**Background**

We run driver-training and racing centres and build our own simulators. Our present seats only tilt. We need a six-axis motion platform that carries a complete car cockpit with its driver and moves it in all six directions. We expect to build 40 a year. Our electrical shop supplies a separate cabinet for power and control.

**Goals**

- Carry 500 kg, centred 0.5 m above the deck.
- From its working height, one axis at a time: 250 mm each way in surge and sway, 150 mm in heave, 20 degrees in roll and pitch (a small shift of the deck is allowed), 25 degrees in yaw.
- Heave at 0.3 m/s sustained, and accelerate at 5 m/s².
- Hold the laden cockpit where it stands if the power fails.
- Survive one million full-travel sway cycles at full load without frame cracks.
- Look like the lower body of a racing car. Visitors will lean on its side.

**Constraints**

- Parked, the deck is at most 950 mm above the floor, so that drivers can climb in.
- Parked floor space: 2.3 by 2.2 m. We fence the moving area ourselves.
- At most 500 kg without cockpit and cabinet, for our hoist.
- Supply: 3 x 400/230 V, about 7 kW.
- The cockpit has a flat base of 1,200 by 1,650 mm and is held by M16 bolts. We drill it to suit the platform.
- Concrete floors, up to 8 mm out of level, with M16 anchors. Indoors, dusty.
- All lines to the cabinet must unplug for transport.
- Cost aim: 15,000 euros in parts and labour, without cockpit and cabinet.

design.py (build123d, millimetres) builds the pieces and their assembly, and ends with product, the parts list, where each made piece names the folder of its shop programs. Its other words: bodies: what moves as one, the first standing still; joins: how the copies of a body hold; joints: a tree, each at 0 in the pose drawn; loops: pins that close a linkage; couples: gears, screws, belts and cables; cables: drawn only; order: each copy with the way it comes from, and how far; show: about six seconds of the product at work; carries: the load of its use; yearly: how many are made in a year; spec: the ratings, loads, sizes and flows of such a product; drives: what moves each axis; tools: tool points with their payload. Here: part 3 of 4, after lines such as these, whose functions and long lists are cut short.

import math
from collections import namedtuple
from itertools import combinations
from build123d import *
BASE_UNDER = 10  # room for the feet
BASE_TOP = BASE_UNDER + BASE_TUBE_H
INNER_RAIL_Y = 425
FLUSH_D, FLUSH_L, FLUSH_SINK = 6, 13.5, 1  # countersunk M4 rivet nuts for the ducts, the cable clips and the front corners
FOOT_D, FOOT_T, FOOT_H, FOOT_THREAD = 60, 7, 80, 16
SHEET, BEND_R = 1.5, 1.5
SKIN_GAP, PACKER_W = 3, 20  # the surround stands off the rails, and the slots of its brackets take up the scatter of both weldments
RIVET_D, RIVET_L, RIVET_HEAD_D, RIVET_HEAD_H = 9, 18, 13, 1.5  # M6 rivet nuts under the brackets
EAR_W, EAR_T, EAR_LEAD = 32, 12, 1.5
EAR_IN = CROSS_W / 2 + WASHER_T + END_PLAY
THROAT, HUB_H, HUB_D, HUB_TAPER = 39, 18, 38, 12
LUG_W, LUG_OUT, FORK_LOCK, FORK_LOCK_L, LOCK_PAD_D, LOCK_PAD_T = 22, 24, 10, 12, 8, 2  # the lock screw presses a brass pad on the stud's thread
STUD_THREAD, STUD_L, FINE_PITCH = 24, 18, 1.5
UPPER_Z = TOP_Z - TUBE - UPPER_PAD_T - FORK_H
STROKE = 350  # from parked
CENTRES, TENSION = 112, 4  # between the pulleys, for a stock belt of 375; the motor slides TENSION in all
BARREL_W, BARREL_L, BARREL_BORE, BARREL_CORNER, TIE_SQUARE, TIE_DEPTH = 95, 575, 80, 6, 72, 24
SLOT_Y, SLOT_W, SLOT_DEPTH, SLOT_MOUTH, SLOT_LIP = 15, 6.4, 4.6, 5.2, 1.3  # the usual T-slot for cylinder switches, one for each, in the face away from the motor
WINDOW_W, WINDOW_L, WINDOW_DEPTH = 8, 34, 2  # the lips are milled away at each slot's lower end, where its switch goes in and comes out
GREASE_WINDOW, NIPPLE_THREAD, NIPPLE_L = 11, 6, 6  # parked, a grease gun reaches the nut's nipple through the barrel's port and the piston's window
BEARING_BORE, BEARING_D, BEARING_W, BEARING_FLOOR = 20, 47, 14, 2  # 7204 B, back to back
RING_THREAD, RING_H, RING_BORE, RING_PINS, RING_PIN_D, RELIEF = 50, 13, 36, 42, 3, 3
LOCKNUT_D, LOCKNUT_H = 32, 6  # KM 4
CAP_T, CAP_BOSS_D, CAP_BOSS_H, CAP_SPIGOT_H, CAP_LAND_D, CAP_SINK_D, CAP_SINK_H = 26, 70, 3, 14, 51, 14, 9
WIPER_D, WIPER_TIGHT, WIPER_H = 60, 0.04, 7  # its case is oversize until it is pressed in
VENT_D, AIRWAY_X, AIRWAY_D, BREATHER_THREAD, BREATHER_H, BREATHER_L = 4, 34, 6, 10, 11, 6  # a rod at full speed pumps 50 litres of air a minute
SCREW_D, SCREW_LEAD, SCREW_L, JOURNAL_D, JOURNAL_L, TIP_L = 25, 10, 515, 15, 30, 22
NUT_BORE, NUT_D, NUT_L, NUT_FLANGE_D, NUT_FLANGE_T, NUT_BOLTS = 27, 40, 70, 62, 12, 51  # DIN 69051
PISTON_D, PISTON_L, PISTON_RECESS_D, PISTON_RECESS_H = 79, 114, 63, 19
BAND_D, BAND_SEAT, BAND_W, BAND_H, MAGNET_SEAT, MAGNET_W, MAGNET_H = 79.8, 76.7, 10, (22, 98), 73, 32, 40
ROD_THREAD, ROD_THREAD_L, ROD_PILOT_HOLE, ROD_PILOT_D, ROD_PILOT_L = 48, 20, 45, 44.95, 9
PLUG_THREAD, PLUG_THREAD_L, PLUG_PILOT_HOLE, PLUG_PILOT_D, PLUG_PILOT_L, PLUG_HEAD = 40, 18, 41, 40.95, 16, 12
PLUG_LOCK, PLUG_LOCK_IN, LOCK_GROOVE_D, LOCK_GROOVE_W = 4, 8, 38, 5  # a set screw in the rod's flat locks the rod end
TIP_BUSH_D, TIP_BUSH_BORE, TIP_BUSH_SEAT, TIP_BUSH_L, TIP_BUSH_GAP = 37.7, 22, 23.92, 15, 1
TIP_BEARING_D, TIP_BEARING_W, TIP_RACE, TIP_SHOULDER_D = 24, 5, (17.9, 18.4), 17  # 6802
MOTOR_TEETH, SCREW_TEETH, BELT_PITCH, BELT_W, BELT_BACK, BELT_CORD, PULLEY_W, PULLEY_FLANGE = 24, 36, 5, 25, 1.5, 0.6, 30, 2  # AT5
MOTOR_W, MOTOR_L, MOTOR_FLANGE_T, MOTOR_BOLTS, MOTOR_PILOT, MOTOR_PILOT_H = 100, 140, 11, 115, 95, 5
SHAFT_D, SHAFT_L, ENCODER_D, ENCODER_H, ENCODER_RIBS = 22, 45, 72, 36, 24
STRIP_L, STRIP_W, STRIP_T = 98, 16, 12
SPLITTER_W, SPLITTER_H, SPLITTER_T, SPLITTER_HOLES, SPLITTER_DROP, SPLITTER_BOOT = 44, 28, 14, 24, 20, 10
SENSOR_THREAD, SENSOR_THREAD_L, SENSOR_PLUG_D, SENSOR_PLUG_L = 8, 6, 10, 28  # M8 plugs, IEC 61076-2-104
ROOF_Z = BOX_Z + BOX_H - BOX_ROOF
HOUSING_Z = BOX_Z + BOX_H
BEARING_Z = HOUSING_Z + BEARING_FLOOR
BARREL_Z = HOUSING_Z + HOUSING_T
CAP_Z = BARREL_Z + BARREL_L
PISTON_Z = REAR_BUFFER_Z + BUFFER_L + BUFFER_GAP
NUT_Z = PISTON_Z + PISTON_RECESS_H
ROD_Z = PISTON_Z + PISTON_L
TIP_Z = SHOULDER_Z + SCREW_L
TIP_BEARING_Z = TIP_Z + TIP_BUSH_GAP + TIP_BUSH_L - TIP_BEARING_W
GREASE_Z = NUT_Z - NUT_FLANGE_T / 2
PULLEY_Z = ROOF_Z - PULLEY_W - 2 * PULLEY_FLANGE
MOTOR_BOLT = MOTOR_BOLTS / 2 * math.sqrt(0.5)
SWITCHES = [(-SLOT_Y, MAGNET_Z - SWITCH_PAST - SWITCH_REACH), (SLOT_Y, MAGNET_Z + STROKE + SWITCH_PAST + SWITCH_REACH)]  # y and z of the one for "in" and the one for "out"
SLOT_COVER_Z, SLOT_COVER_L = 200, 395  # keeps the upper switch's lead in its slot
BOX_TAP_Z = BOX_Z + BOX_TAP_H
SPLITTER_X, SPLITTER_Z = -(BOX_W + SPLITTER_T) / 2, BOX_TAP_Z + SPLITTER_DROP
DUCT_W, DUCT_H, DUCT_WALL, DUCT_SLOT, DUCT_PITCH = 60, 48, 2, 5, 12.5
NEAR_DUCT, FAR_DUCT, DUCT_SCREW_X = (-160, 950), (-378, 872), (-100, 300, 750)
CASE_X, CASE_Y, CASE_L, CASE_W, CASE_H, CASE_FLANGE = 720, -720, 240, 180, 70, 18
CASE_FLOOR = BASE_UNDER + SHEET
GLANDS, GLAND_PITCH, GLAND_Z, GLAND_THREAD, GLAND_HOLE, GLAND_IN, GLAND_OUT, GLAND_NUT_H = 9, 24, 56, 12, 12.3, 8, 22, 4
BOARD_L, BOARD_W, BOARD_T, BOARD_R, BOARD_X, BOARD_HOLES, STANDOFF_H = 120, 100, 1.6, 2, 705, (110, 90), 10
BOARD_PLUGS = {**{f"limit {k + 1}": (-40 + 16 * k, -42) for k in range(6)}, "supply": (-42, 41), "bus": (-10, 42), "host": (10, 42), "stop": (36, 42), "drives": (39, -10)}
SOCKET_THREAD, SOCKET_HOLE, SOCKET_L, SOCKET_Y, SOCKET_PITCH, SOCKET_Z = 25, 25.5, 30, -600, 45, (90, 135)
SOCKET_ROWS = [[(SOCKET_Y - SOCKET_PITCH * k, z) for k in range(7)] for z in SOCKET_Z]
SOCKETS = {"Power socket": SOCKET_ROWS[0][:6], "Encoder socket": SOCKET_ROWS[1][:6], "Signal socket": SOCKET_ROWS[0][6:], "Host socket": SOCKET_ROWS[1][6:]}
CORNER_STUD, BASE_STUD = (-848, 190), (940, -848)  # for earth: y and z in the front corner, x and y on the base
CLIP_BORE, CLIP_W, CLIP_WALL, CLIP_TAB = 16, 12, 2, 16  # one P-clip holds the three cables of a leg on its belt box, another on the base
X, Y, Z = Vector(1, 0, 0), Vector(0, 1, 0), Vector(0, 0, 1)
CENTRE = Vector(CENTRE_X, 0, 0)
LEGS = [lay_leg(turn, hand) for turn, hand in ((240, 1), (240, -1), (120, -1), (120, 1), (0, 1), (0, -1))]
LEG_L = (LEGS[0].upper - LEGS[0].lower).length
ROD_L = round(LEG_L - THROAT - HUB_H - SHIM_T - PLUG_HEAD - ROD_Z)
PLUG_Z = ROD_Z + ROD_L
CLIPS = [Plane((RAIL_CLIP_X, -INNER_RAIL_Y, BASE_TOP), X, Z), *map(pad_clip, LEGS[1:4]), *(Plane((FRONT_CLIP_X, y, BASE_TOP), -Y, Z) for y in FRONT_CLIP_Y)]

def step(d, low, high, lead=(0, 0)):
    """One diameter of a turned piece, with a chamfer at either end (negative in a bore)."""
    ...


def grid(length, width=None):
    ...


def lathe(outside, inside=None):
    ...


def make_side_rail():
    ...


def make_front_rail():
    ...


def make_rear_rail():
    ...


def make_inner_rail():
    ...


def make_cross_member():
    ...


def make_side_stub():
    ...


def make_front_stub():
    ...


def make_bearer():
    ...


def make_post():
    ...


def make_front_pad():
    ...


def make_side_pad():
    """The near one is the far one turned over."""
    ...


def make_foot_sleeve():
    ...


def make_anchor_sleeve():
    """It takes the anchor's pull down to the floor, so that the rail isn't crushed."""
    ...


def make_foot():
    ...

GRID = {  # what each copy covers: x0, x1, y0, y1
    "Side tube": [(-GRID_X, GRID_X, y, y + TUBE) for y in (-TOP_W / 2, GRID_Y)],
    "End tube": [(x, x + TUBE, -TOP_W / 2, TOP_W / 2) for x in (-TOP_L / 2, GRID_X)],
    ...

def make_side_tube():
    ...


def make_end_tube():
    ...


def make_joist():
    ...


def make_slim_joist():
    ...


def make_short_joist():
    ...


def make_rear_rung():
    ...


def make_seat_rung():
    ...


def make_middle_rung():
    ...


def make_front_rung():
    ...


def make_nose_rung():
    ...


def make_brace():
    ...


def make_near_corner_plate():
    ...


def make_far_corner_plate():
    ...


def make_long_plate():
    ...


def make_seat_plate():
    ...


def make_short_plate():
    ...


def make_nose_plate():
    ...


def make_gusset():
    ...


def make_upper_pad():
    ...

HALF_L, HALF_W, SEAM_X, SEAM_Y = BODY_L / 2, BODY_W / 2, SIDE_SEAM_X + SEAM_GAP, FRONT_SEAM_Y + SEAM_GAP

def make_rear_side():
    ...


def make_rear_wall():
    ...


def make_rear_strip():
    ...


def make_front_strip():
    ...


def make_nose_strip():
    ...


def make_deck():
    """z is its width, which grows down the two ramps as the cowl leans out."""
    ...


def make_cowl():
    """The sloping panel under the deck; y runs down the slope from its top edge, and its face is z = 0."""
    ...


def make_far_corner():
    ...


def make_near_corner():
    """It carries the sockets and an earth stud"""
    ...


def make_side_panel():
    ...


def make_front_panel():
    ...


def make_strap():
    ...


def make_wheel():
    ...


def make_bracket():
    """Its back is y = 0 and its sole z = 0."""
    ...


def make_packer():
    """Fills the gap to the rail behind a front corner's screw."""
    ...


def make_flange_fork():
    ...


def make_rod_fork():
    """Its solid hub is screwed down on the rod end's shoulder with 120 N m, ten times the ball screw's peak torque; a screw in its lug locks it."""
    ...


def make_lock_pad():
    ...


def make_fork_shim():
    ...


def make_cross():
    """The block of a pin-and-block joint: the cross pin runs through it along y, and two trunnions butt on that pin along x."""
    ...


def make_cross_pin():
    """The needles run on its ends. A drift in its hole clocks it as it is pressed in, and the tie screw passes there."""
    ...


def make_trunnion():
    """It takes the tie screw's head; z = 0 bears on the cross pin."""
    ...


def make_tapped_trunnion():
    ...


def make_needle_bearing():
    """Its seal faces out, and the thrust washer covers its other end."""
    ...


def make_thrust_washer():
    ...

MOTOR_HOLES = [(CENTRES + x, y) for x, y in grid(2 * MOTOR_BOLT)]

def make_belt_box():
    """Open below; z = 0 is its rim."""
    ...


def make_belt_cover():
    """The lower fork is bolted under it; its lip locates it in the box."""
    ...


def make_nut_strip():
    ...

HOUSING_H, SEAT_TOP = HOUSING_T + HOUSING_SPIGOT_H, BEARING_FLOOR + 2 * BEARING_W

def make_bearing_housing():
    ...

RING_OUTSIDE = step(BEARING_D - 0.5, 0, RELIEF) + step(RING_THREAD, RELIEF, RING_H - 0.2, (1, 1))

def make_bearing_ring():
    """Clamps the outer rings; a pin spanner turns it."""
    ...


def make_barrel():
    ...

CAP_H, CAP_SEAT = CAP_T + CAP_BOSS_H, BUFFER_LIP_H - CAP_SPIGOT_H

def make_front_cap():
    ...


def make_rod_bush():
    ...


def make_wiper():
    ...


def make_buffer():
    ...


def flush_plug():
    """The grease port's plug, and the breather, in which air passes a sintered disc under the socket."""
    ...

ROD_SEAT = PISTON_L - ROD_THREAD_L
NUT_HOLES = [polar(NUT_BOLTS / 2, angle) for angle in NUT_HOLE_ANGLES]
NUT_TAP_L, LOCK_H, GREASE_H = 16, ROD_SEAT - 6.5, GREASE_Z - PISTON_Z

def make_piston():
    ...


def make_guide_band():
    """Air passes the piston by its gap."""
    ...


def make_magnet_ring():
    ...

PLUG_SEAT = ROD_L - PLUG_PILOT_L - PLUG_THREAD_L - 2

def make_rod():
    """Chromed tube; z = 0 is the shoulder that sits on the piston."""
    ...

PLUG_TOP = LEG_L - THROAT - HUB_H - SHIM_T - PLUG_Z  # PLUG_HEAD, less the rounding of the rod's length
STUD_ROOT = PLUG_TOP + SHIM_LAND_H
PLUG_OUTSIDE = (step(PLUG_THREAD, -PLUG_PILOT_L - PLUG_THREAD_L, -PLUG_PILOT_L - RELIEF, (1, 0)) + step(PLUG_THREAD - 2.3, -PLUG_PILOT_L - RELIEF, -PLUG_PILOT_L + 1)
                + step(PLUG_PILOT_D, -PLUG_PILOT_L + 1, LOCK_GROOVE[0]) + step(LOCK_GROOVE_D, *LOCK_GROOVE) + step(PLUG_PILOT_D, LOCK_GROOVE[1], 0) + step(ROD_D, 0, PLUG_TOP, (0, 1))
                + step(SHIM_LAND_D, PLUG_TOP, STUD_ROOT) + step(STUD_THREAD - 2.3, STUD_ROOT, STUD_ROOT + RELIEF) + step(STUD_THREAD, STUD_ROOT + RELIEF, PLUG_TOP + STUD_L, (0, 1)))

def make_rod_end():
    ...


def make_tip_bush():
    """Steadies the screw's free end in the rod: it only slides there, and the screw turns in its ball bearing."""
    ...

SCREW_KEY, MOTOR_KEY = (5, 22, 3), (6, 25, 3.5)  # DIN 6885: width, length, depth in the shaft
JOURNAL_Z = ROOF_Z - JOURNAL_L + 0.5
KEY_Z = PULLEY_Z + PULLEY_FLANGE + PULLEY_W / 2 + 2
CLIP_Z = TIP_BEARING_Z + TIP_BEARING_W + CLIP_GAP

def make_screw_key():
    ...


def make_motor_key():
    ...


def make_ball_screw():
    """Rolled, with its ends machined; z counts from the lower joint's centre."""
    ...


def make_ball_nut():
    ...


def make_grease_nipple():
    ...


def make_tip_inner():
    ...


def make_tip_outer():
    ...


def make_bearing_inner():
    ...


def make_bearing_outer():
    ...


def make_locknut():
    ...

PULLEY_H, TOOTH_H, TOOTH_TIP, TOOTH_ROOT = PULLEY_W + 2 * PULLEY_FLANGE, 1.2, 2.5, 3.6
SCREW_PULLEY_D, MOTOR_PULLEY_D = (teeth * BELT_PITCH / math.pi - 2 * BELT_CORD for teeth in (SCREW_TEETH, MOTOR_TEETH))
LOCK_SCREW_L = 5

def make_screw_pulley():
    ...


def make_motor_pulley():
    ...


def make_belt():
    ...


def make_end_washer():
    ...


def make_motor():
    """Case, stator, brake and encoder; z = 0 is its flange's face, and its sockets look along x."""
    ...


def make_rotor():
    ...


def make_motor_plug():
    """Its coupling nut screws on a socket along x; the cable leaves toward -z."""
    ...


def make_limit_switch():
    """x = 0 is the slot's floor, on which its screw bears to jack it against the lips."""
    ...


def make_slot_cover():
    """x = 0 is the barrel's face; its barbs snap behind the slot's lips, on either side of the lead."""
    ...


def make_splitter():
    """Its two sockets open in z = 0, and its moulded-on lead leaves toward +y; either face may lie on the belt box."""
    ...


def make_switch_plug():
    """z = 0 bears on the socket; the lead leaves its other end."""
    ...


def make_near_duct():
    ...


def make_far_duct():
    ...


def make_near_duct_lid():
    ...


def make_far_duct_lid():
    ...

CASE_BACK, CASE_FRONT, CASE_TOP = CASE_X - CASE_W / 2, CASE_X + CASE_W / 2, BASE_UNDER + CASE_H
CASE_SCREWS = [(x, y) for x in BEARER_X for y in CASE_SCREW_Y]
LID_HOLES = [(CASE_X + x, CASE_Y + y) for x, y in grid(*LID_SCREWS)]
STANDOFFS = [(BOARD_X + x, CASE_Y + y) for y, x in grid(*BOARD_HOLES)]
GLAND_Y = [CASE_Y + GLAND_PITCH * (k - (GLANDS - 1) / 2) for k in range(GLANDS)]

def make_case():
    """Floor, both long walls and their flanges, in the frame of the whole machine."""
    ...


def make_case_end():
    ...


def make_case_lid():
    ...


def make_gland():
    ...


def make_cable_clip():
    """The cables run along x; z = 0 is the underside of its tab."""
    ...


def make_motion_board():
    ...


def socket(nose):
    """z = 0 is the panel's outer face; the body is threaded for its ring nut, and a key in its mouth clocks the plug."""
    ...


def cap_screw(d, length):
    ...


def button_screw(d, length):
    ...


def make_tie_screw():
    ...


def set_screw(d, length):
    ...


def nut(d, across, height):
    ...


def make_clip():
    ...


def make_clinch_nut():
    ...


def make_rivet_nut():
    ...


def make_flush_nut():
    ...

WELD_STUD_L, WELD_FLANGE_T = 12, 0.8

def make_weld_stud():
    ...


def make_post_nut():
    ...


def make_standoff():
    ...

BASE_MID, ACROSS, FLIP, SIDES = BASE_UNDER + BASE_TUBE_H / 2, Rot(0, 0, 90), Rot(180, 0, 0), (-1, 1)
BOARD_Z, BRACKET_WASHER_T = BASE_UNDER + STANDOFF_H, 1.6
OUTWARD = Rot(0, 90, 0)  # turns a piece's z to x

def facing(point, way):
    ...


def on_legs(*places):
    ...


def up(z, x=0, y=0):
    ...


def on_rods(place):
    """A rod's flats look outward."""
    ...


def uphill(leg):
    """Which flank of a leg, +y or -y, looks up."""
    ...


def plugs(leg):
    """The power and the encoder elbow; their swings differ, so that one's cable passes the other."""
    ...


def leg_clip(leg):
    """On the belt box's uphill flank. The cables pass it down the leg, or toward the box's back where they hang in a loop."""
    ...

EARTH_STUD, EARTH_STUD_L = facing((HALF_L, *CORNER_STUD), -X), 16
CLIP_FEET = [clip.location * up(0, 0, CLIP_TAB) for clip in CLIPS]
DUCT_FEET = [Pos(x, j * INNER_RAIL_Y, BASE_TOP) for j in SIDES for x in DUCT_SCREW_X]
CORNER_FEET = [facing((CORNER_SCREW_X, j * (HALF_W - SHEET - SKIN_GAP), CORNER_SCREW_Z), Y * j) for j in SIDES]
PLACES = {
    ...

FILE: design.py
    "Limit switch": on_legs(*(up(z, SLOT_DEPTH - BARREL_W / 2, y) * Rot(0, 0, 180) for y, z in SWITCHES)),
    "Slot cover": on_legs(up(SLOT_COVER_Z, -BARREL_W / 2, SLOT_Y) * Rot(0, 0, 180)),
    "Splitter": [leg.plane.location * up(SPLITTER_Z, SPLITTER_X) * Rot(0, 0, 90 - 90 * uphill(leg)) for leg in LEGS],
    "Splitter screw": on_legs(*(facing((SPLITTER_X - SPLITTER_T / 2, side * SPLITTER_HOLES / 2, BOX_TAP_Z), -X) for side in SIDES)),
    "Switch plug": on_legs(*(up(SPLITTER_Z, SPLITTER_X, y) for y, _ in SWITCHES)),
    "Leg clip": [leg_clip(leg).location for leg in LEGS],
    "Clip screw": [leg_clip(leg).location * up(CLIP_WALL, 0, CLIP_TAB) for leg in LEGS],
    "Front cap": on_legs(up(CAP_Z)),
    "Cap screw": on_legs(*(up(CAP_Z + CAP_T - CAP_SINK_H, x, y) for x, y in grid(TIE_SQUARE))),
    "Rod bush": on_legs(up(CAP_Z - CAP_SPIGOT_H)),
    "Wiper": on_legs(up(CAP_Z + CAP_H - WIPER_H)),
    "Breather": on_legs(up(CAP_Z + BREATHER_H, BARREL_W / 2) * OUTWARD),
    "Ball screw": on_legs(up(0)),
    "Locknut": on_legs(up(BEARING_Z - LOCKNUT_H)),
    "Screw key": on_legs(up(KEY_Z + 2, JOURNAL_D / 2 - SCREW_KEY[2])),
    "Screw pulley": on_legs(up(PULLEY_Z)),
    "End washer": on_legs(up(ROOF_Z - JOURNAL_L - 2)),
    "End screw": on_legs(up(ROOF_Z - JOURNAL_L - 2) * FLIP),
    "Tip bush": on_legs(up(TIP_Z + TIP_BUSH_GAP)),
    "Tip inner": on_legs(up(TIP_BEARING_Z)),
    "Tip outer": on_legs(up(TIP_BEARING_Z)),
    "Tip clip": on_legs(up(CLIP_Z)),
    "Ball nut": on_legs(up(NUT_Z)),
    "Grease nipple": on_legs(up(GREASE_Z, -NUT_FLANGE_D / 2) * Rot(0, -90, 0)),
    "Nut screw": on_legs(*(up(NUT_Z - NUT_FLANGE_T, x, y) * FLIP for x, y in NUT_HOLES)),
    "Piston": on_legs(up(PISTON_Z)),
    "Guide band": on_legs(*(up(PISTON_Z + h) for h in BAND_H)),
    "Magnet ring": on_legs(up(PISTON_Z + MAGNET_H) * Rot(0, 0, 180)),

    "Rod lock screw": on_legs(up(PISTON_Z + LOCK_H, ROD_PILOT_D / 2 + 10) * OUTWARD),
    "Rod": on_rods(up(ROD_Z)),
    "Rod end": on_rods(up(PLUG_Z)),
    "End lock screw": on_rods(up(PLUG_Z - PLUG_LOCK_IN, LOCK_GROOVE_D / 2 + PLUG_LOCK) * OUTWARD),
    "Motor": on_legs(up(HOUSING_Z, CENTRES)),
    "Rotor": on_legs(up(HOUSING_Z, CENTRES)),
    "Motor key": on_legs(up(KEY_Z, CENTRES + SHAFT_D / 2 - MOTOR_KEY[2])),
    "Motor pulley": on_legs(up(PULLEY_Z, CENTRES)),
    "Pulley lock screw": on_legs(up(KEY_Z, CENTRES, SHAFT_D / 2 + LOCK_SCREW_L) * Rot(-90, 0, 0)),
    "Belt": on_legs(up(PULLEY_Z + (PULLEY_H - BELT_W) / 2)),
    "Nut strip": on_legs(*(up(ROOF_Z - STRIP_T, CENTRES, j * MOTOR_BOLT) for j in SIDES)),
    "Motor screw": on_legs(*(up(HOUSING_Z + MOTOR_FLANGE_T, x, y) for x, y in MOTOR_HOLES)),
    "Motor plug": [plug for leg in LEGS for plug in plugs(leg)],

    "Near duct": [Pos(0, -INNER_RAIL_Y, BASE_TOP)],
    "Far duct": [Pos(0, INNER_RAIL_Y, BASE_TOP)],
    "Near duct lid": [Pos(0, -INNER_RAIL_Y, BASE_TOP + DUCT_H)],
    "Far duct lid": [Pos(0, INNER_RAIL_Y, BASE_TOP + DUCT_H)],
    "Cable clip": [clip.location for clip in CLIPS],
    "Flush nut": DUCT_FEET + CLIP_FEET[:1] + CLIP_FEET[4:] + CORNER_FEET,
    "Base screw": [foot * up(grip) for feet, grip in ((DUCT_FEET, DUCT_WALL), (CLIP_FEET, CLIP_WALL), (CORNER_FEET, SKIN_GAP + SHEET)) for foot in feet],
    "Case": [Location()],
    "Case end": [Plane.XZ.offset(d - CASE_Y).location * Pos(CASE_X, BASE_UNDER + CASE_H / 2) for d in (CASE_L / 2, -CASE_L / 2 - SHEET)],
    "Case lid": [Pos(CASE_X, CASE_Y, CASE_TOP)],
    "Case screw": [Pos(x, y, CASE_FLOOR) for x, y in CASE_SCREWS],
    "Clinch nut": [Pos(x, y, CASE_TOP - SHEET) * FLIP for x, y in LID_HOLES],
    "Lid screw": [Pos(x, y, CASE_TOP + SHEET) for x, y in LID_HOLES],
    "Gland": [Pos(CASE_FRONT, y, GLAND_Z) * OUTWARD for y in GLAND_Y],
    "Gland nut": [Pos(CASE_FRONT - SHEET, y, GLAND_Z) * Rot(0, -90, 0) for y in GLAND_Y],
    "Earth stud": [EARTH_STUD],
    "Earth nut": [EARTH_STUD * up(SHEET), Pos(*BASE_STUD, BASE_TOP + WELD_FLANGE_T)],
    "Standoff": [Pos(x, y, BASE_UNDER) for x, y in STANDOFFS],
    "Motion board": [Pos(BOARD_X, CASE_Y, BOARD_Z) * ACROSS],
    "Board screw": [Pos(x, y, BOARD_Z + BOARD_T) for x, y in STANDOFFS],
    **{name: [Pos(HALF_L, y, z) * OUTWARD for y, z in spots] for name, spots in SOCKETS.items()},
    "Socket nut": [Pos(HALF_L - SHEET, y, z) * Rot(0, -90, 0) for row in SOCKET_ROWS for y, z in row]}


def copies(name, piece):
    return [place * piece for place in PLACES[name]]


if __name__ == "__main__":
    assembly = Compound(children=[
        *copies("Side rail", make_side_rail()),  # Side rail
        *copies("Front rail", make_front_rail()),  # Front rail
        *copies("Rear rail", make_rear_rail()),  # Rear rail
        *copies("Inner rail", make_inner_rail()),  # Inner rail
        *copies("Cross member", make_cross_member()),  # Cross member
        *copies("Side stub", make_side_stub()),  # Side stub
        *copies("Front stub", make_front_stub()),  # Front stub
        *copies("Bearer", make_bearer()),  # Bearer
        *copies("Front pad", make_front_pad()),  # Front pad
        *copies("Side pad", make_side_pad()),  # Side pad
        *copies("Post", make_post()),  # Post
        *copies("Foot sleeve", make_foot_sleeve()),  # Foot sleeve
        *copies("Anchor sleeve", make_anchor_sleeve()),  # Anchor sleeve
        *copies("Foot", make_foot()),  # Foot
        *copies("Foot nut", nut(FOOT_THREAD, 24, 14.8)),  # Foot nut
        *copies("Side tube", make_side_tube()),  # Side tube
        *copies("End tube", make_end_tube()),  # End tube
        *copies("Joist", make_joist()),  # Joist
        *copies("Slim joist", make_slim_joist()),  # Slim joist
        *copies("Short joist", make_short_joist()),  # Short joist
        *copies("Rear rung", make_rear_rung()),  # Rear rung
        *copies("Seat rung", make_seat_rung()),  # Seat rung
        *copies("Middle rung", make_middle_rung()),  # Middle rung
        *copies("Front rung", make_front_rung()),  # Front rung
        *copies("Nose rung", make_nose_rung()),  # Nose rung
        *copies("Near corner plate", make_near_corner_plate()),  # Near corner plate
        *copies("Far corner plate", make_far_corner_plate()),  # Far corner plate
        *copies("Long plate", make_long_plate()),  # Long plate
        *copies("Seat plate", make_seat_plate()),  # Seat plate
        *copies("Short plate", make_short_plate()),  # Short plate
        *copies("Nose plate", make_nose_plate()),  # Nose plate
        *copies("Gusset", make_gusset()),  # Gusset
        *copies("Brace", make_brace()),  # Brace
        *copies("Upper pad", make_upper_pad()),  # Upper pad
        *copies("Rear side", make_rear_side()),  # Rear side
        *copies("Rear strip", make_rear_strip()),  # Rear strip
        *copies("Rear wall", make_rear_wall()),  # Rear wall
        *copies("Deck", make_deck()),  # Deck
        *copies("Cowl", make_cowl()),  # Cowl
        *copies("Near corner", make_near_corner()),  # Near corner
        *copies("Far corner", make_far_corner()),  # Far corner
        *copies("Front strip", make_front_strip()),  # Front strip
        *copies("Nose strip", make_nose_strip()),  # Nose strip
        *copies("Side panel", make_side_panel()),  # Side panel
        *copies("Front panel", make_front_panel()),  # Front panel
        *copies("Strap", make_strap()),  # Strap
        *copies("Wheel", make_wheel()),  # Wheel
        *copies("Bracket", make_bracket()),  # Bracket
        *copies("Packer", make_packer()),  # Packer
        *copies("Rivet nut", make_rivet_nut()),  # Rivet nut
        *copies("Bracket washer", lathe(step(12, 0, BRACKET_WASHER_T), step(6.4, 0, BRACKET_WASHER_T))),  # Bracket washer
        *copies("Bracket screw", button_screw(6, 20)),  # Bracket screw
        *copies("Seam screw", button_screw(4, 6)),  # Seam screw
        *copies("Weld stud", make_weld_stud()),  # Weld stud
        *copies("Post nut", make_post_nut()),  # Post nut
        *copies("Flange fork", make_flange_fork()),  # Flange fork
        *copies("Rod fork", make_rod_fork()),  # Rod fork
        *copies("Pad screw", cap_screw(8, 20)),  # Pad screw
        *copies("Heel screw", cap_screw(8, 25)),  # Heel screw
        *copies("Fork shim", make_fork_shim()),  # Fork shim
        *copies("Lock pad", make_lock_pad()),  # Lock pad
        *copies("Fork lock screw", cap_screw(FORK_LOCK, FORK_LOCK_L)),  # Fork lock screw
        *copies("Needle bearing", make_needle_bearing()),  # Needle bearing
        *copies("Cross", make_cross()),  # Cross
        *copies("Cross pin", make_cross_pin()),  # Cross pin
        *copies("Trunnion", make_trunnion()),  # Trunnion
        *copies("Tapped trunnion", make_tapped_trunnion()),  # Tapped trunnion
        *copies("Tie screw", make_tie_screw()),  # Tie screw
        *copies("Thrust washer", make_thrust_washer()),  # Thrust washer
        *copies("Belt cover", make_belt_cover()),  # Belt cover
        *copies("Cover screw", cap_screw(5, 16)),  # Cover screw
        *copies("Belt box", make_belt_box()),  # Belt box
        *copies("Barrel screw", cap_screw(8, 45)),  # Barrel screw
        *copies("Bearing housing", make_bearing_housing()),  # Bearing housing
        *copies("Bearing inner", make_bearing_inner()),  # Bearing inner
        *copies("Bearing outer", make_bearing_outer()),  # Bearing outer
        *copies("Bearing ring", make_bearing_ring()),  # Bearing ring
        *copies("Buffer", make_buffer()),  # Buffer
        *copies("Barrel", make_barrel()),  # Barrel
        *copies("Grease plug", flush_plug()),  # Grease plug
        *copies("Limit switch", make_limit_switch()),  # Limit switch
        *copies("Slot cover", make_slot_cover()),  # Slot cover
        *copies("Splitter", make_splitter()),  # Splitter
        *copies("Splitter screw", button_screw(4, 20)),  # Splitter screw
        *copies("Switch plug", make_switch_plug()),  # Switch plug
        *copies("Leg clip", make_cable_clip()),  # Leg clip
        *copies("Clip screw", button_screw(4, 8)),  # Clip screw
        *copies("Front cap", make_front_cap()),  # Front cap
        *copies("Cap screw", cap_screw(8, 35)),  # Cap screw
        *copies("Rod bush", make_rod_bush()),  # Rod bush
        *copies("Wiper", make_wiper()),  # Wiper
        *copies("Breather", flush_plug()),  # Breather
        *copies("Ball screw", make_ball_screw()),  # Ball screw
        *copies("Locknut", make_locknut()),  # Locknut
        *copies("Screw key", make_screw_key()),  # Screw key
        *copies("Screw pulley", make_screw_pulley()),  # Screw pulley
        *copies("End washer", make_end_washer()),  # End washer
        *copies("End screw", button_screw(6, 12)),  # End screw
        *copies("Tip bush", make_tip_bush()),  # Tip bush
        *copies("Tip inner", make_tip_inner()),  # Tip inner
        *copies("Tip outer", make_tip_outer()),  # Tip outer
        *copies("Tip clip", make_clip()),  # Tip clip
        *copies("Ball nut", make_ball_nut()),  # Ball nut
        *copies("Grease nipple", make_grease_nipple()),  # Grease nipple
        *copies("Nut screw", cap_screw(6, 25)),  # Nut screw
        *copies("Piston", make_piston()),  # Piston
        *copies("Guide band", make_guide_band()),  # Guide band
        *copies("Magnet ring", make_magnet_ring()),  # Magnet ring
        *copies("Rod lock screw", set_screw(5, 10)),  # Rod lock screw
        *copies("Rod", make_rod()),  # Rod
        *copies("Rod end", make_rod_end()),  # Rod end
        *copies("End lock screw", set_screw(PLUG_LOCK, PLUG_LOCK)),  # End lock screw
        *copies("Motor", make_motor()),  # Motor
        *copies("Rotor", make_rotor()),  # Rotor
        *copies("Motor key", make_motor_key()),  # Motor key
        *copies("Motor pulley", make_motor_pulley()),  # Motor pulley
        *copies("Pulley lock screw", set_screw(5, LOCK_SCREW_L)),  # Pulley lock screw
        *copies("Belt", make_belt()),  # Belt
        *copies("Nut strip", make_nut_strip()),  # Nut strip
        *copies("Motor screw", cap_screw(8, 30)),  # Motor screw
        *copies("Motor plug", make_motor_plug()),  # Motor plug
        *copies("Near duct", make_near_duct()),  # Near duct
        *copies("Far duct", make_far_duct()),  # Far duct
        *copies("Near duct lid", make_near_duct_lid()),  # Near duct lid
        *copies("Far duct lid", make_far_duct_lid()),  # Far duct lid
        *copies("Cable clip", make_cable_clip()),  # Cable clip
        *copies("Flush nut", make_flush_nut()),  # Flush nut
        *copies("Base screw", button_screw(4, 16)),  # Base screw
        *copies("Case", make_case()),  # Case
        *copies("Case end", make_case_end()),  # Case end
        *copies("Case lid", make_case_lid()),  # Case lid
        *copies("Case screw", button_screw(4, 6)),  # Case screw
        *copies("Clinch nut", make_clinch_nut()),  # Clinch nut
        *copies("Lid screw", button_screw(4, 6)),  # Lid screw
        *copies("Gland", make_gland()),  # Gland
        *copies("Gland nut", nut(GLAND_THREAD, 15, GLAND_NUT_H)),  # Gland nut
        *copies("Earth stud", lathe(step(5, 0, EARTH_STUD_L, (0, 0.6)))),  # Earth stud
        *copies("Earth nut", nut(5, 8, 4.7)),  # Earth nut
        *copies("Standoff", make_standoff()),  # Standoff
        *copies("Motion board", make_motion_board()),  # Motion board
        *copies("Board screw", button_screw(3, 6)),  # Board screw
        *copies("Power socket", socket(23)),  # Power socket
        *copies("Encoder socket", socket(17)),  # Encoder socket
        *copies("Signal socket", socket(27)),  # Signal socket
        *copies("Host socket", socket(28)),  # Host socket
        *copies("Socket nut", nut(SOCKET_THREAD, 32, 5)),  # Socket nut
    ])


# ---------------------------------------------------------------- the product's lists
def every(*names):
    return [f"{name}-{k + 1}" for name in names for k in range(len(PLACES[name]))]


def of_leg(i, name, *which):
    """The copies of a piece in leg i (from 0), or some of them."""
    count = len(PLACES[name]) // len(LEGS)
    return [f"{name}-{i * count + k + 1}" for k in which or range(count)]


def made(name, material, finish=None, **more):
    return {name: {"folder": name.lower().replace(" ", "_"), "material": material, **({"finish": finish} if finish else {}), **more}}


def bought(name, what, material=None, finish=None, **more):
    return {name: {"bought": what, **({"material": material} if material else {}), **({"finish": finish} if finish else {}), **more}}


def thread(male, d, pitch, start, end):
    ends = [(0, 0, p) if isinstance(p, (int, float)) else p for p in (start, end)]
    return {"male": male, "d": d, "pitch": pitch, "from": ends[0], "to": ends[1]}


STEEL, SHEET_STEEL, ALLOY = "mild steel S235", "steel DC01", "aluminium 6061-T6"
BLACK, GREY, RED = "#161618 paint", "#c4c6c8 plastic", "#c0281e plastic"
BASE_PIECES = ("Side rail", "Front rail", "Rear rail", "Inner rail", "Cross member", "Side stub", "Front stub", "Bearer", "Front pad", "Side pad", "Post", "Foot sleeve", "Anchor sleeve")
TOP_PIECES = (*GRID, "Brace", "Upper pad")
SKIN_PIECES = ("Rear side", "Rear strip", "Rear wall", "Deck", "Cowl", "Near corner", "Far corner", "Front strip", "Nose strip", "Side panel", "Front panel", "Strap", "Bracket", "Packer")
MOTOR = "AC servo motor 1 kW 230 V 3.18 N m at 3000 rpm, 5000 rpm at most, 100 flange, with 24 V 8 N m brake and 17-bit multi-turn encoder"
BALL_SCREW = "rolled ball screw 25 x 10 with flanged nut DIN 69051, ends machined, with collar"
SCREW_BEARING = "sealed angular contact ball bearing 7204 B 2RS, 20 x 47 x 14"
# The machine shakes: on the legs and their joints every thread goes in with medium threadlocker
SCREWS = {"Pad screw": "ISO4762 M8x20", "Heel screw": "ISO4762 M8x25", "Fork lock screw": "ISO4762 M10x12", "Cover screw": "ISO4762 M5x16", "Barrel screw": "ISO4762 M8x45",
          "Cap screw": "ISO4762 M8x35", "Nut screw": "ISO4762 M6x25", "Motor screw": "ISO4762 M8x30", "End screw": "ISO7380 M6x12", "Bracket screw": "ISO7380 M6x20",
          "Rod lock screw": "ISO4026 M5x10", "Pulley lock screw": "ISO4026 M5x5", "End lock screw": "ISO4026 M4x4", "Tie screw": "ISO10642 M5x50", "Foot nut": "ISO4032 M16",
          "Case screw": "ISO7380 M4x6", "Lid screw": "ISO7380 M4x6", "Board screw": "ISO7380 M3x6", "Earth nut": "ISO4032 M5", "Post nut": "ISO7040 M5", "Bracket washer": "ISO7089 M6",
          "Splitter screw": "ISO7380 M4x20", "Clip screw": "ISO7380 M4x8"}
SOCKET_KINDS = {"Power socket": ("keyed panel socket M23, 6 poles and earth, 630 V 28 A, with cable clamp", 70), "Encoder socket": ("keyed panel socket M17, 8 poles, shielded, with cable clamp", 45),
                "Signal socket": ("keyed panel socket M27, 26 poles, 24 V, with cable clamp", 80), "Host socket": ("RJ45 panel socket", 25)}

pieces = {}
for entry in (
        *(made(name, STEEL, BLACK) for name in BASE_PIECES + TOP_PIECES),
        *(made(name, SHEET_STEEL, BLACK) for name in (*SKIN_PIECES, "Case", "Case end", "Case lid")),
        made("Wheel", SHEET_STEEL, "#26262b paint"),
        made("Flange fork", "steel 42CrMo4+QT", "blackened steel"),  # a hard buffer hit bends an ear with 420 MPa
        made("Rod fork", "steel 42CrMo4+QT", "blackened steel", threads=[thread(False, STUD_THREAD, FINE_PITCH, -THROAT - HUB_H, -THROAT)]),
        made("Cross", "steel C45", "blackened steel"),
        *(made(name, "case-hardening steel 16MnCr5", "steel") for name in ("Cross pin", "Trunnion", "Tapped trunnion")),
        *(made(name, ALLOY, "black anodised") for name in ("Belt box", "Belt cover", "Front cap")),
        made("Bearing housing", ALLOY, "black anodised", threads=[thread(False, RING_THREAD, FINE_PITCH, HOUSING_H, SEAT_TOP + RELIEF)]),
        made("Bearing ring", "steel C45", "blackened steel", threads=[thread(True, RING_THREAD, FINE_PITCH, RELIEF, RING_OUTSIDE[-1][1])]),
        made("Barrel", "aluminium 6063-T6", "aluminium"),
        made("Nut strip", STEEL, "zinc steel"),
        made("Lock pad", "brass C360"),
        made("Buffer", "TPU", "#8c3b2a plastic"),
        made("Tip bush", "acetal (POM)", "white plastic"),
        made("Piston", ALLOY, "aluminium", threads=[thread(False, ROD_THREAD, FINE_PITCH, PISTON_L, ROD_SEAT)]),
        made("Rod", "steel C45", "chrome", threads=[thread(True, ROD_THREAD, FINE_PITCH, -RELIEF, -ROD_THREAD_L), thread(False, PLUG_THREAD, FINE_PITCH, ROD_L - PLUG_PILOT_L, PLUG_SEAT)]),
        made("Rod end", "steel C45", "zinc steel", threads=[thread(True, PLUG_THREAD, FINE_PITCH, -PLUG_PILOT_L - RELIEF, PLUG_OUTSIDE[0][1]), thread(True, STUD_THREAD, FINE_PITCH, STUD_ROOT + RELIEF, PLUG_TOP + STUD_L)]),
        made("Motion board", "FR4", "green plastic"),
        *(bought(name, size, finish="blackened steel") for name, size in SCREWS.items()),
        bought("Seam screw", "ISO7380 M4x6", finish="zinc steel"), bought("Base screw", "ISO7380 M4x16", finish="zinc steel"),
        bought("Grease plug", "flush socket plug, taper thread M10 x 1", "steel", "zinc steel", threads=[thread(True, BREATHER_THREAD, 1, 0, -BREATHER_L)]),
        bought("Grease nipple", "funnel grease nipple DIN 3405 A, M6", "steel", "zinc steel", threads=[thread(True, NIPPLE_THREAD, 1, 0, -NIPPLE_L)]),
        bought("Flush nut", "blind rivet nut M4, countersunk head, grip 3.5 to 5", "steel", "zinc steel", threads=[thread(False, 4, 0.7, 0, -FLUSH_L)]),
        bought("Weld stud", "weld stud ISO 13918 PT M5 x 12", "steel", threads=[thread(True, 5, 0.8, WELD_FLANGE_T, WELD_STUD_L)]),
        *(bought(name, "rubber-lined P-clip DIN 3016, 16 x 12", "steel", "black rubber", grams=9) for name in ("Cable clip", "Leg clip")),
        bought("Clinch nut", "CLINCH M4"), bought("Standoff", "STANDOFF M3x10"), bought("Earth stud", "STUD M5x16"),
        bought("Rivet nut", "blind rivet nut M6, flat head, grip 3 to 5.5", "steel", "zinc steel", threads=[thread(False, 6, 1, RIVET_HEAD_H, -RIVET_L)]),
        bought("Tip inner", "BEARING 6802"), bought("Tip outer", "BEARING 6802"), bought("Tip clip", "DIN6799 12"),
        bought("Foot", "levelling foot M16 x 80, base 60", "steel", "zinc steel", threads=[thread(True, FOOT_THREAD, 2, FOOT_T, FOOT_H)]),
        bought("Needle bearing", "sealed drawn-cup needle bearing HK 1414 RS, 14 x 20 x 14, greased for life", "steel", "brass", grams=12),
        bought("Thrust washer", "PTFE-lined bronze thrust washer 14 x 26 x 1.5", "phosphor bronze"),
        bought("Bearing inner", SCREW_BEARING, "steel", grams=60), bought("Bearing outer", SCREW_BEARING, "steel", grams=50),
        bought("Ball screw", BALL_SCREW, "steel", grams=1960, threads=[thread(True, BEARING_BORE, 1, ROOF_Z, BEARING_Z), thread(False, 6, 1, JOURNAL_Z, JOURNAL_Z + 14)]),
        bought("Ball nut", BALL_SCREW, "steel", grams=520,
               threads=[thread(False, NIPPLE_THREAD, 1, *((depth - NUT_FLANGE_D / 2, 0, -NUT_FLANGE_T / 2) for depth in (0, NIPPLE_L + 2)))]),
        bought("Locknut", "self-locking bearing locknut KM 4, M20 x 1", "steel", threads=[thread(False, BEARING_BORE, 1, 0, LOCKNUT_H)]),
        bought("Screw key", "parallel key DIN 6885 A 5 x 5 x 22", "steel"), bought("Motor key", "parallel key DIN 6885 A 6 x 6 x 25", "steel"),
        bought("Screw pulley", f"toothed pulley AT5, {SCREW_TEETH} teeth, bore 15 with keyway", "aluminium"),
        bought("Motor pulley", f"flanged toothed pulley AT5, {MOTOR_TEETH} teeth, bore 22 with keyway", "steel",
               threads=[thread(False, 5, 0.8, *((0, y, KEY_Z - PULLEY_Z) for y in (SHAFT_D / 2, MOTOR_PULLEY_D / 2 - TOOTH_H)))]),
        bought("Belt", "toothed belt 25 AT5, 375 long", "rubber", "black rubber"),
        bought("End washer", "shaft end washer 6.4 x 20 x 2", "steel"),
        bought("Guide band", "PTFE guide tape 10 x 1.55, cut to length", "PTFE", "#d9c98a plastic", flexible=True),
        bought("Magnet ring", "split rubber-bonded piston magnet 79 x 73 x 32, magnetised along its axis", "rubber", "#3a2f2a plastic", grams=80),
        bought("Wiper", "metal-cased rod wiper seal 50 x 60 x 7", "rubber NBR", "black rubber"),
        bought("Breather", "flush sintered breather plug, taper thread M10 x 1", "steel", "blackened steel", threads=[thread(True, BREATHER_THREAD, 1, 0, -BREATHER_L)]),
        bought("Rod bush", "self-lubricating wrapped bush ISO 3547, PTFE on sintered bronze, 50 x 55 x 30", "phosphor bronze", grams=90),
        bought("Fork shim", "shim ring DIN 988 25 x 35 x 1", "steel", "blackened steel"),
        bought("Limit switch", "magnetic cylinder switch 24 V NC, PNP, unipolar, opens at 4 mT, with T-slot clamp and 3-core lead", "PA6", GREY, grams=4),
        bought("Slot cover", f"snap-in cover strip for T-slots, {SLOT_COVER_L} long", "PVC", GREY, flexible=True),
        bought("Switch plug", "keyed moulded sensor plug M8, 3 poles, with strain relief", "PA6", "black plastic", grams=5, threads=[thread(True, SENSOR_THREAD, 1, 0, -SENSOR_THREAD_L)]),
        bought("Splitter", "sensor splitter 24 V, two keyed sockets M8 to a 4-core lead, with strain relief", "PA6", "black plastic", grams=25,
               threads=[thread(False, SENSOR_THREAD, 1, (0, y, 0), (0, y, -SENSOR_THREAD_L - 2)) for y, _ in SWITCHES]),
        bought("Motor", MOTOR, "aluminium", "#1b1b1d paint", grams=3600), bought("Rotor", MOTOR, "steel", grams=1100),
        bought("Motor plug", "keyed elbow plug MS 3108, shell 20, with clamp and boot", "aluminium", "#2c3326 paint", grams=110),
        *(bought(f"{side} duct{part}", f"slotted wiring duct{part} 60 x 50, {span[1] - span[0]} long", "PVC", GREY) for side, span in (("Near", NEAR_DUCT), ("Far", FAR_DUCT)) for part in ("", " lid")),
        bought("Gland", "GLAND M12", finish="black plastic"),
        bought("Gland nut", "lock nut for cable glands, M12 x 1.5", "PA6", "black plastic", threads=[thread(False, GLAND_THREAD, FINE_PITCH, 0, GLAND_NUT_H)]),
        *(bought(name, what, "brass", "zinc steel", grams=grams, threads=[thread(True, SOCKET_THREAD, FINE_PITCH, 0, -12)]) for name, (what, grams) in SOCKET_KINDS.items()),
        bought("Socket nut", "ring nut M25 x 1.5", "brass", "zinc steel", threads=[thread(False, SOCKET_THREAD, FINE_PITCH, 0, 5)])):
    pieces |= entry


# ---- welds (MIG on the frames, spot and stitch welds on the sheet) and the other joins
def touch(a, b):
    across, along = min(a[1], b[1]) - max(a[0], b[0]), min(a[3], b[3]) - max(a[2], b[2])
    return min(across, along) > -0.01 and max(across, along) > 20


def welds(pairs):
    return [[a, b, "weld"] for a, others in pairs.items() for b in others]


covers = {f"{name}-{k + 1}": area for name, areas in GRID.items() for k, area in enumerate(areas)}
joins = [[a, b, "weld"] for a, b in combinations(covers, 2) if touch(covers[a], covers[b])]
joins += welds({"Brace-1": ["Middle rung-1", "Slim joist-1"], "Brace-2": ["Middle rung-2", "Slim joist-1"], "Upper pad-1": ["End tube-1", "Short joist-1"],
                "Upper pad-2": ["Slim joist-1", "Joist-2", "Front rung-1"], "Upper pad-3": ["Slim joist-1", "Joist-2", "Front rung-2"],
                **{rail_copy: every("Side rail", "Inner rail") for rail_copy in every("Front rail", "Rear rail")},
                **{member: every("Inner rail") for member in every("Cross member")}, **{bearer: ["Side rail-1", "Inner rail-1"] for bearer in every("Bearer")},
                **{f"Side stub-{k + 1}": [f"{name}-{k // 2 + 1}" for name in ("Side rail", "Inner rail", "Side pad")] for k in range(4)},
                **{part: ["Cross member-2", "Front rail-1"] for part in every("Front stub", "Front pad")},
                **{sleeve: [under] for sleeve, under in zip(every("Foot sleeve"), sorted(3 * every("Side rail")) + 2 * every("Front rail") + every("Inner rail"))},
                **{sleeve: [under] for sleeve, under in zip(every("Anchor sleeve"), sorted(2 * every("Side rail")) + 2 * every("Front rail"))},
                "Post-1": ["Side rail-1"], "Weld stud-3": ["Front rail-1"],
                "Rear wall-1": every("Rear side", "Deck"), "Cowl-1": every("Rear side", "Deck"),
                "Rear side-1": ["Rear strip-1", "Bracket-1", "Bracket-3"], "Rear side-2": ["Rear strip-2", "Bracket-2", "Bracket-4"],
                "Near corner-1": ["Front strip-1", "Nose strip-1", "Bracket-5", "Bracket-7", "Packer-1"], "Far corner-1": ["Front strip-2", "Nose strip-2", "Bracket-6", "Bracket-8", "Packer-2"],
                "Side panel-1": ["Strap-1", "Strap-2", "Wheel-1", "Weld stud-1", "Weld stud-2"], "Side panel-2": ["Strap-3", "Strap-4"], "Front panel-1": ["Strap-5", "Strap-6"],
                "Case-1": every("Case end")})
joins += welds({"Front pad-1": every("Front stub")})
joins += [[part, f"Side rail-{k % 2 + 1}" if k < 6 else "Front rail-1", "crimp"] for k, part in enumerate(every("Rivet nut"))]
joins += [[part, under, "crimp"] for part, under in zip(every("Flush nut"), sorted(3 * every("Inner rail")) + ["Inner rail-1"] + 2 * every("Front rail") + every("Side rail"))]
joins += [[part, "Case-1", "press"] for part in every("Clinch nut", "Standoff")] + [["Earth stud-1", "Near corner-1", "press"]]
joins += [[f"{side} duct lid-1", f"{side} duct-1", "snap"] for side in ("Near", "Far")]

# ---- the legs: bodies, joints, drives
# A leg gives 2550 N for good and 7600 N at peak; standing still, the rated load asks up to 2200 N of it at the end of any one axis.
# The motor has its rated torque up to 3000 rpm, and runs to MOTOR_RPM in short bursts.
RATED_NM, PEAK_NM, MOTOR_RPM, EFFICIENCY = 3.18, 9.5, 4000, 0.85
MM_A_TURN = SCREW_LEAD * MOTOR_TEETH / SCREW_TEETH
NEWTONS_A_NM = 2 * math.pi / (MM_A_TURN / 1000) * EFFICIENCY
BARREL_PARTS = ("Belt cover", "Cover screw", "Heel screw", "Belt box", "Barrel screw", "Bearing housing", "Bearing outer", "Bearing ring", "Buffer", "Barrel", "Grease plug",
                "Limit switch", "Slot cover", "Splitter", "Splitter screw", "Switch plug", "Leg clip", "Clip screw",
                "Front cap", "Cap screw", "Rod bush", "Wiper", "Breather", "Motor", "Belt", "Nut strip", "Motor screw", "Motor plug")
SCREW_PARTS = ("Ball screw", "Bearing inner", "Locknut", "Screw key", "Screw pulley", "End washer", "End screw", "Tip inner", "Tip clip")
TIP_PARTS = ("Tip bush", "Tip outer")
ROD_PARTS = ("Ball nut", "Grease nipple", "Nut screw", "Piston", "Guide band", "Magnet ring", "Rod lock screw", "Rod", "Rod end", "End lock screw",
             "Fork shim", "Rod fork", "Lock pad", "Fork lock screw")
ROTOR_PARTS = ("Rotor", "Motor key", "Motor pulley", "Pulley lock screw")
CROSS_PARTS = ("Cross", "Cross pin", "Trunnion", "Tapped trunnion", "Tie screw")
PRESSED = {"Rod bush": "Front cap", "Wiper": "Front cap", "Tip inner": "Ball screw", "Tip outer": "Tip bush", "Screw key": "Ball screw", "Motor key": "Rotor"}
bodies = {"base": every(*BASE_PIECES), "platform": every(*TOP_PIECES)}
joints, loops, couples, drives = [], [], [], []
# What the legs ask of the universal joints' four hinges, from parked, even when they run onto their buffers; the forks pass each other over all of it
LOWER_LEAN, LOWER_SWAY, UPPER_SWING, UPPER_LEAN = (-33, 17), (-35, 33), (-45, 35), (-38, 58)


def hinge(name, on, moves, at, axis, ends=(), hand=1):
    return {"name": name, "type": "hinge", "on": on, "moves": moves, "at": at, "axis": axis, **({"range": sorted(hand * end for end in ends)} if ends else {})}

for i, leg in enumerate(LEGS):
    n, along = i + 1, leg.plane.z_dir
    one = {name: of_leg(i, name)[0] for name in BARREL_PARTS + SCREW_PARTS + TIP_PARTS + ROD_PARTS + ROTOR_PARTS}
    bodies["platform"] += of_leg(i, "Flange fork", 2) + of_leg(i, "Needle bearing", 4, 5) + of_leg(i, "Pad screw", 4, 5, 6, 7)
    for body, names in (("barrel", BARREL_PARTS), ("screw", SCREW_PARTS), ("tip", TIP_PARTS), ("rod", ROD_PARTS), ("rotor", ROTOR_PARTS)):
        bodies[f"{body} {n}"] = [copy for name in names for copy in of_leg(i, name)]
    bodies[f"barrel {n}"] += of_leg(i, "Flange fork", 1) + of_leg(i, "Needle bearing", 2, 3)
    bodies[f"rod {n}"] += of_leg(i, "Needle bearing", 6, 7)
    for k, body in enumerate(("lower cross", "upper cross")):
        bodies[f"{body} {n}"] = [copy for name in CROSS_PARTS for copy in of_leg(i, name, k)] + of_leg(i, "Thrust washer", *range(4 * k, 4 * k + 4))
    joints += [
        hinge(f"lean {n}", "base", f"lower cross {n}", leg.lower, leg.level, LOWER_LEAN, leg.hand),
        hinge(f"sway {n}", f"lower cross {n}", f"barrel {n}", leg.lower, leg.tilt, LOWER_SWAY, leg.hand),
        # Rod and nut are free to turn in the barrel: the two universal joints hold them against the screw's torque. Nothing stops that turn; the strokes use 33 degrees
        # of it, and the controller makes up for the 0.9 mm that the nut then travels
        {"name": f"leg {n}", "type": "turn-slide", "on": f"barrel {n}", "moves": f"rod {n}", "at": leg.plane.from_local_coords((0, 0, CAP_Z)), "axis": along,
         "range": {"slide": [0, STROKE], "turn": [-60, 60]}},
        hinge(f"screw {n}", f"barrel {n}", f"screw {n}", leg.plane.from_local_coords((0, 0, BEARING_Z + BEARING_W)), along),
        hinge(f"tip {n}", f"screw {n}", f"tip {n}", leg.plane.from_local_coords((0, 0, TIP_BEARING_Z + TIP_BEARING_W / 2)), along),
        hinge(f"motor {n}", f"barrel {n}", f"rotor {n}", leg.plane.from_local_coords((CENTRES, 0, HOUSING_Z)), along),
        hinge(f"wrist {n}", f"rod {n}", f"upper cross {n}", leg.upper, leg.swing, UPPER_SWING)]
    if i == 0:
        joints.append(hinge("platform", "upper cross 1", "platform", leg.upper, leg.radial, UPPER_LEAN))
    else:
        loops += [{"between": [f"upper cross {n}", "platform"], "at": leg.upper + leg.radial * side * (EAR_IN + EAR_T / 2), "axis": leg.radial} for side in SIDES]  # one trunnion in each ear
    couples += [{"follows": f"screw {n}", "drive": f"leg {n}.slide", "ratio": -360 / SCREW_LEAD, "between": [one["Ball screw"], one["Ball nut"]], "unit": True},
                {"follows": f"motor {n}", "drive": f"screw {n}", "between": [one["Motor pulley"], one["Screw pulley"]], "belt": one["Belt"]}]
    drives.append({"joint": f"leg {n}.slide", "by": [one["Motor"], one["Rotor"]], "rated": round(RATED_NM * NEWTONS_A_NM), "peak": round(PEAK_NM * NEWTONS_A_NM),
                   "speed": round(MOTOR_RPM / 60 * MM_A_TURN), "brake": True})
    all_forks = of_leg(i, "Flange fork") + [one["Rod fork"]]
    joins += [[needle, all_forks[k // 2], "press"] for k, needle in enumerate(of_leg(i, "Needle bearing"))]
    joins += [[pin, cross, "press"] for name in ("Cross pin", "Trunnion", "Tapped trunnion") for pin, cross in zip(of_leg(i, name), of_leg(i, "Cross"))]
    joins += [[washer, of_leg(i, "Cross")[k // 4], "glue"] for k, washer in enumerate(of_leg(i, "Thrust washer"))]
    # The screw's bearings sit on k5 journals and in an H7 seat, drawn at their nominal sizes, and the locknut and the ring clamp them
    joins += [[ring, one[seat], "press"] for name, seat in (("Bearing inner", "Ball screw"), ("Bearing outer", "Bearing housing")) for ring in of_leg(i, name)]
    joins += [[band, one["Piston"], "snap"] for band in of_leg(i, "Guide band")]  # it lies in its groove, and the barrel keeps it there
    joins += [[switch, one["Barrel"], "clamp"] for switch in of_leg(i, "Limit switch")] + [[one["Slot cover"], one["Barrel"], "snap"]]
    joins += [[plug, one["Motor"], "clamp"] for plug in of_leg(i, "Motor plug")]  # by its threaded coupling nut
    joins += [[buffer, one[seat], "press"] for buffer, seat in zip(of_leg(i, "Buffer"), ("Bearing housing", "Front cap"))]
    joins += [[one["Tip clip"], one["Ball screw"], "snap"], [one["Magnet ring"], one["Piston"], "glue"]] + [[one[part], one[seat], "press"] for part, seat in PRESSED.items()]


# ---- order of assembly
def put(what, way=Z, travel=60, **more):
    return {"put": [what] if isinstance(what, str) else what, "from": way, "travel": travel, **more}


def fit(what, travel=30):
    """Screws, trunnions and the like: each comes along its own axis."""
    ways = {}
    for copy in what:
        name, _, number = copy.rpartition("-")
        way = Plane(PLACES[name][int(number) - 1]).z_dir
        ways.setdefault(tuple(round(v, 6) for v in way), []).append(copy)
    return [put(some, way, travel) for way, some in ways.items()]


def singly(what, way=Z, travel=100):
    return [put(copy, way, travel) for copy in what]


def group(name, *steps):
    return {"group": name, "steps": [s for item in steps for s in (item if isinstance(item, list) else [item])]}


def leg_steps(i):
    """Builds one leg on the bench, with its two crosses."""
    n, along, out = i + 1, LEGS[i].plane.z_dir, LEGS[i].plane.x_dir

    def c(name, *which):
        return of_leg(i, name, *which)

    return [
        group(f"housing {n}", put(c("Bearing housing"), along), [put(c("Bearing inner", k) + c("Bearing outer", k), along) for k in (0, 1)], put(c("Bearing ring"), along), put(c("Buffer", 0), along)),
        group(f"tip {n}", put(c("Tip bush"), along), put(c("Tip inner") + c("Tip outer"), along)),
        group(f"spindle {n}", put(c("Ball screw") + c("Ball nut"), along), put(c("Piston"), along, SCREW_L + 20), fit(c("Nut screw")), fit(c("Grease nipple")),
              {"put": c("Guide band") + c("Magnet ring"), "in_place": "opened"}, put(f"@tip {n}", along), put(c("Tip clip"), -out, 30), put(c("Rod"), along, ROD_L), fit(c("Rod lock screw"))),
        group(f"cap {n}", put(c("Front cap"), along), put(c("Rod bush"), -along), put(c("Wiper"), along), put(c("Buffer", 1), -along), fit(c("Breather"))),
        group(f"motor {n}", put(c("Motor") + c("Rotor"), along), put(c("Motor key"), out), put(c("Motor pulley"), -along), fit(c("Pulley lock screw"))),
        group(f"heel {n}", put(c("Flange fork", 1), along), fit(c("Needle bearing", 2, 3))),
        *(group(f"{name} {n}", put(c("Cross", k)), fit(c("Thrust washer", *range(4 * k, 4 * k + 4)))) for k, name in enumerate(("lower cross", "upper cross"))),
        group(f"wrist {n}", put(c("Rod fork"), along), fit(c("Needle bearing", 6, 7))),
        group(f"leg {n}", put(f"@spindle {n}", along), put(f"@housing {n}", -along, 110), put(c("Locknut"), -along), put(c("Barrel"), along, BARREL_L + 60),
              fit(c("Grease plug")), put(f"@cap {n}", along, 100), fit(c("Cap screw"), 50), put(c("Rod end"), along), fit(c("End lock screw")),
              put(c("Screw key"), out, 20), put(c("Belt box"), -along), fit(c("Barrel screw"), 90), put(f"@motor {n}", along), put(c("Nut strip"), -along), fit(c("Motor screw"), 170),
              # The slack belt is hooked over the motor's flanged pulley, and the screw's plain one slides into it; then the motor is drawn out and tightened.
              {"put": c("Belt"), "in_place": "wound"}, put(c("Screw pulley"), -along), put(c("End washer"), -along), fit(c("End screw")),
              put(c("Belt cover"), -along), fit(c("Cover screw")), put(c("Motor plug"), out, 30),
              # Each switch is laid in its slot's window, slid up to where it opens, and clamped.
              [{"put": [switch], "path": [along * (BARREL_Z + WINDOW_L / 2 - z), out * -40]} for switch, (_, z) in zip(c("Limit switch"), SWITCHES)], put(c("Slot cover"), -out, 20),
              put(c("Splitter"), -out), fit(c("Splitter screw")), fit(c("Switch plug")), fit(c("Leg clip")), fit(c("Clip screw")),
              put(f"@heel {n}", -along), fit(c("Heel screw"), 70), put(f"@lower cross {n}", -along), fit(c("Cross pin", 0), 80),
              put(c("Fork shim"), along), put(f"@wrist {n}", along), fit(c("Lock pad")), fit(c("Fork lock screw")),
              put(f"@upper cross {n}", along), fit(c("Cross pin", 1), 80))]


def of_legs(name, *which):
    return [copy for i in range(len(LEGS)) for copy in of_leg(i, name, *which)]


def tie(i, k):
    """Closes the lower (0) or upper (1) joint of a leg; a hand press pushes both trunnions home."""
    return fit(of_leg(i, "Trunnion", k) + of_leg(i, "Tapped trunnion", k), 35) + fit(of_leg(i, "Tie screw", k), 55)


BASE_SCREWS = every("Base screw")  # the last two hold the front corners
INNER_GRID = [name for name in TOP_PIECES if name not in ("Side tube", "End tube", "Upper pad")]
order = [
    group("base frame", singly(every(*BASE_PIECES[:7], "Front pad", "Side pad", "Post")), singly(every("Bearer"), -Z), put(every("Foot sleeve", "Anchor sleeve", "Rivet nut") + ["Weld stud-3"]),
          fit(every("Flush nut")), put(every("Foot"), -Z, 90), put(every("Foot nut") + ["Earth nut-2"])),
    put("@base frame"),
    group("case", put("Case-1"), put(every("Clinch nut"), -Z, 30), put(every("Standoff"), -Z), put("Case end-1", -Y), put("Case end-2", Y), fit(every("Gland")), fit(every("Gland nut"), 20)),
    put("@case", Z, 100), put(every("Case screw"), Z, CASE_H), put("Motion board-1", Z, CASE_H), put(every("Board screw"), Z, CASE_H),
    put(every("Near duct", "Far duct", "Cable clip")), *fit(BASE_SCREWS[:-2], 60),
    *(group(f"{name} fork {i + 1}", put(of_leg(i, "Flange fork", k)), fit(of_leg(i, "Needle bearing", 2 * k, 2 * k + 1))) for i in range(len(LEGS)) for name, k in (("foot", 0), ("head", 2))),
    *(put(f"@foot fork {i + 1}") for i in range(len(LEGS))), *fit(of_legs("Pad screw", 0, 1, 2, 3), 70),
    *(s for i in range(len(LEGS)) for s in (*leg_steps(i), put(f"@leg {i + 1}", Z, 300), *tie(i, 0))),  # a strut props each leg until the top frame is on
    group("top frame", singly(every("Side tube", "End tube", *INNER_GRID)), put(every("Upper pad"), -Z), [put(f"@head fork {i + 1}", -Z) for i in range(len(LEGS))], fit(of_legs("Pad screw", 4, 5, 6, 7), 70)),
    # The top frame hangs on a hoist over the run-in rods. One leg at a time has its brake released and is run out until the ears' lead-ins take its cross,
    # and that joint is closed before the next
    put("@top frame", Z, 150), *(s for i in range(len(LEGS)) for s in tie(i, 1)),
    put(every("Near duct lid", "Far duct lid"), Z, 10), put("Case lid-1", Z, 30), *fit(every("Lid screw")),  # once it is wired
    group("near panel", put("Side panel-1"), put(["Strap-1", "Strap-2", "Weld stud-1", "Weld stud-2"], Y), put("Wheel-1", -Y)),
    group("far panel", put("Side panel-2"), put(["Strap-3", "Strap-4"], -Y)),
    group("front panel", put("Front panel-1"), put(["Strap-5", "Strap-6"], -X)),
    group("rear end", put("Rear wall-1"), put("Rear side-1", -Y), put("Rear side-2", Y), put("Cowl-1", X, 300), put("Deck-1"), put(every("Rear strip")), put(every("Bracket")[:4], -Z)),
    group("near corner", put("Near corner-1"), singly(["Front strip-1", "Nose strip-1"]), put(["Bracket-5", "Bracket-7"], -Z), put("Packer-1", Y),
          put(every(*SOCKETS, "Earth stud"), X, 70), put(every("Socket nut") + ["Earth nut-1"], -X, 70)),
    group("far corner", put("Far corner-1"), singly(["Front strip-2", "Nose strip-2"]), put(["Bracket-6", "Bracket-8"], -Z), put("Packer-2", -Y)),
    put("@near panel", -Y), put("@far panel", Y), put("@front panel", X), *singly(["@rear end", "@near corner", "@far corner"], Z, 420),
    *fit(every("Bracket washer"), 40), *fit(every("Bracket screw"), 40), *fit(every("Seam screw", "Post nut") + BASE_SCREWS[-2:])]


def pose(surge=0, sway=0, heave=0, roll=0, pitch=0, yaw=0):
    """How far each rod stands out when the platform has this place, counted from parked."""
    middle = CENTRE + Z * UPPER_Z
    move = Pos(middle + Vector(surge, sway, heave)) * Rot(roll, pitch, yaw) * Pos(-middle)
    return {f"leg {i + 1}.slide": round(((move * Pos(leg.upper)).position - leg.lower).length - LEG_L, 1) for i, leg in enumerate(LEGS)}


RIDE = 200  # heave from parked to the working height, about which the stroke gives 300 of surge and sway, 200 of heave, 32 degrees of yaw and, with a small shift, 25 of roll and pitch each way
show = [{"move": pose(**place), "seconds": seconds} for seconds, place in (
    (1.1, dict(heave=RIDE + 190)), (0.9, dict(heave=RIDE, surge=150, pitch=-12)), (0.7, dict(heave=RIDE, sway=130, roll=13)), (0.7, dict(heave=RIDE, sway=-100, roll=-10, yaw=10)),
    (0.8, dict(heave=RIDE, surge=-150, pitch=12)), (0.9, dict(heave=RIDE, yaw=-22)), (1, dict()))]


# ---- cables
def run(corners, d, body="base", radius=4):
    """A cable's way through corners that are rounded to so many diameters, or as far as the straights allow."""
    points = [Vector(*p) for p in corners]
    ways = [(b - a).normalized() for a, b in zip(points, points[1:])]
    through = [[body, points[0], ways[0]]]
    for k, (before, after) in enumerate(zip(ways, ways[1:]), 1):
        room = min((points[j] - points[k]).length * (0.95 if j in (0, len(ways)) else 0.49) for j in (k - 1, k + 1))
        cut = min(radius * d * math.tan(math.radians(before.get_angle(after)) / 2), room)
        if cut > 0.5:
            through += [[body, points[k] - before * cut, before], [body, points[k] + after * cut, after]]
    return through + [[body, points[-1], ways[-1]]]


def cable(d, through, finish="black rubber"):
    return {"d": d, "finish": finish, "through": through}


def header(name):
    return (PLACES["Motion board"][0] * Pos(*BOARD_PLUGS[name], BOARD_T)).position


def over(point, z):
    return Vector(point.X, point.Y, z)
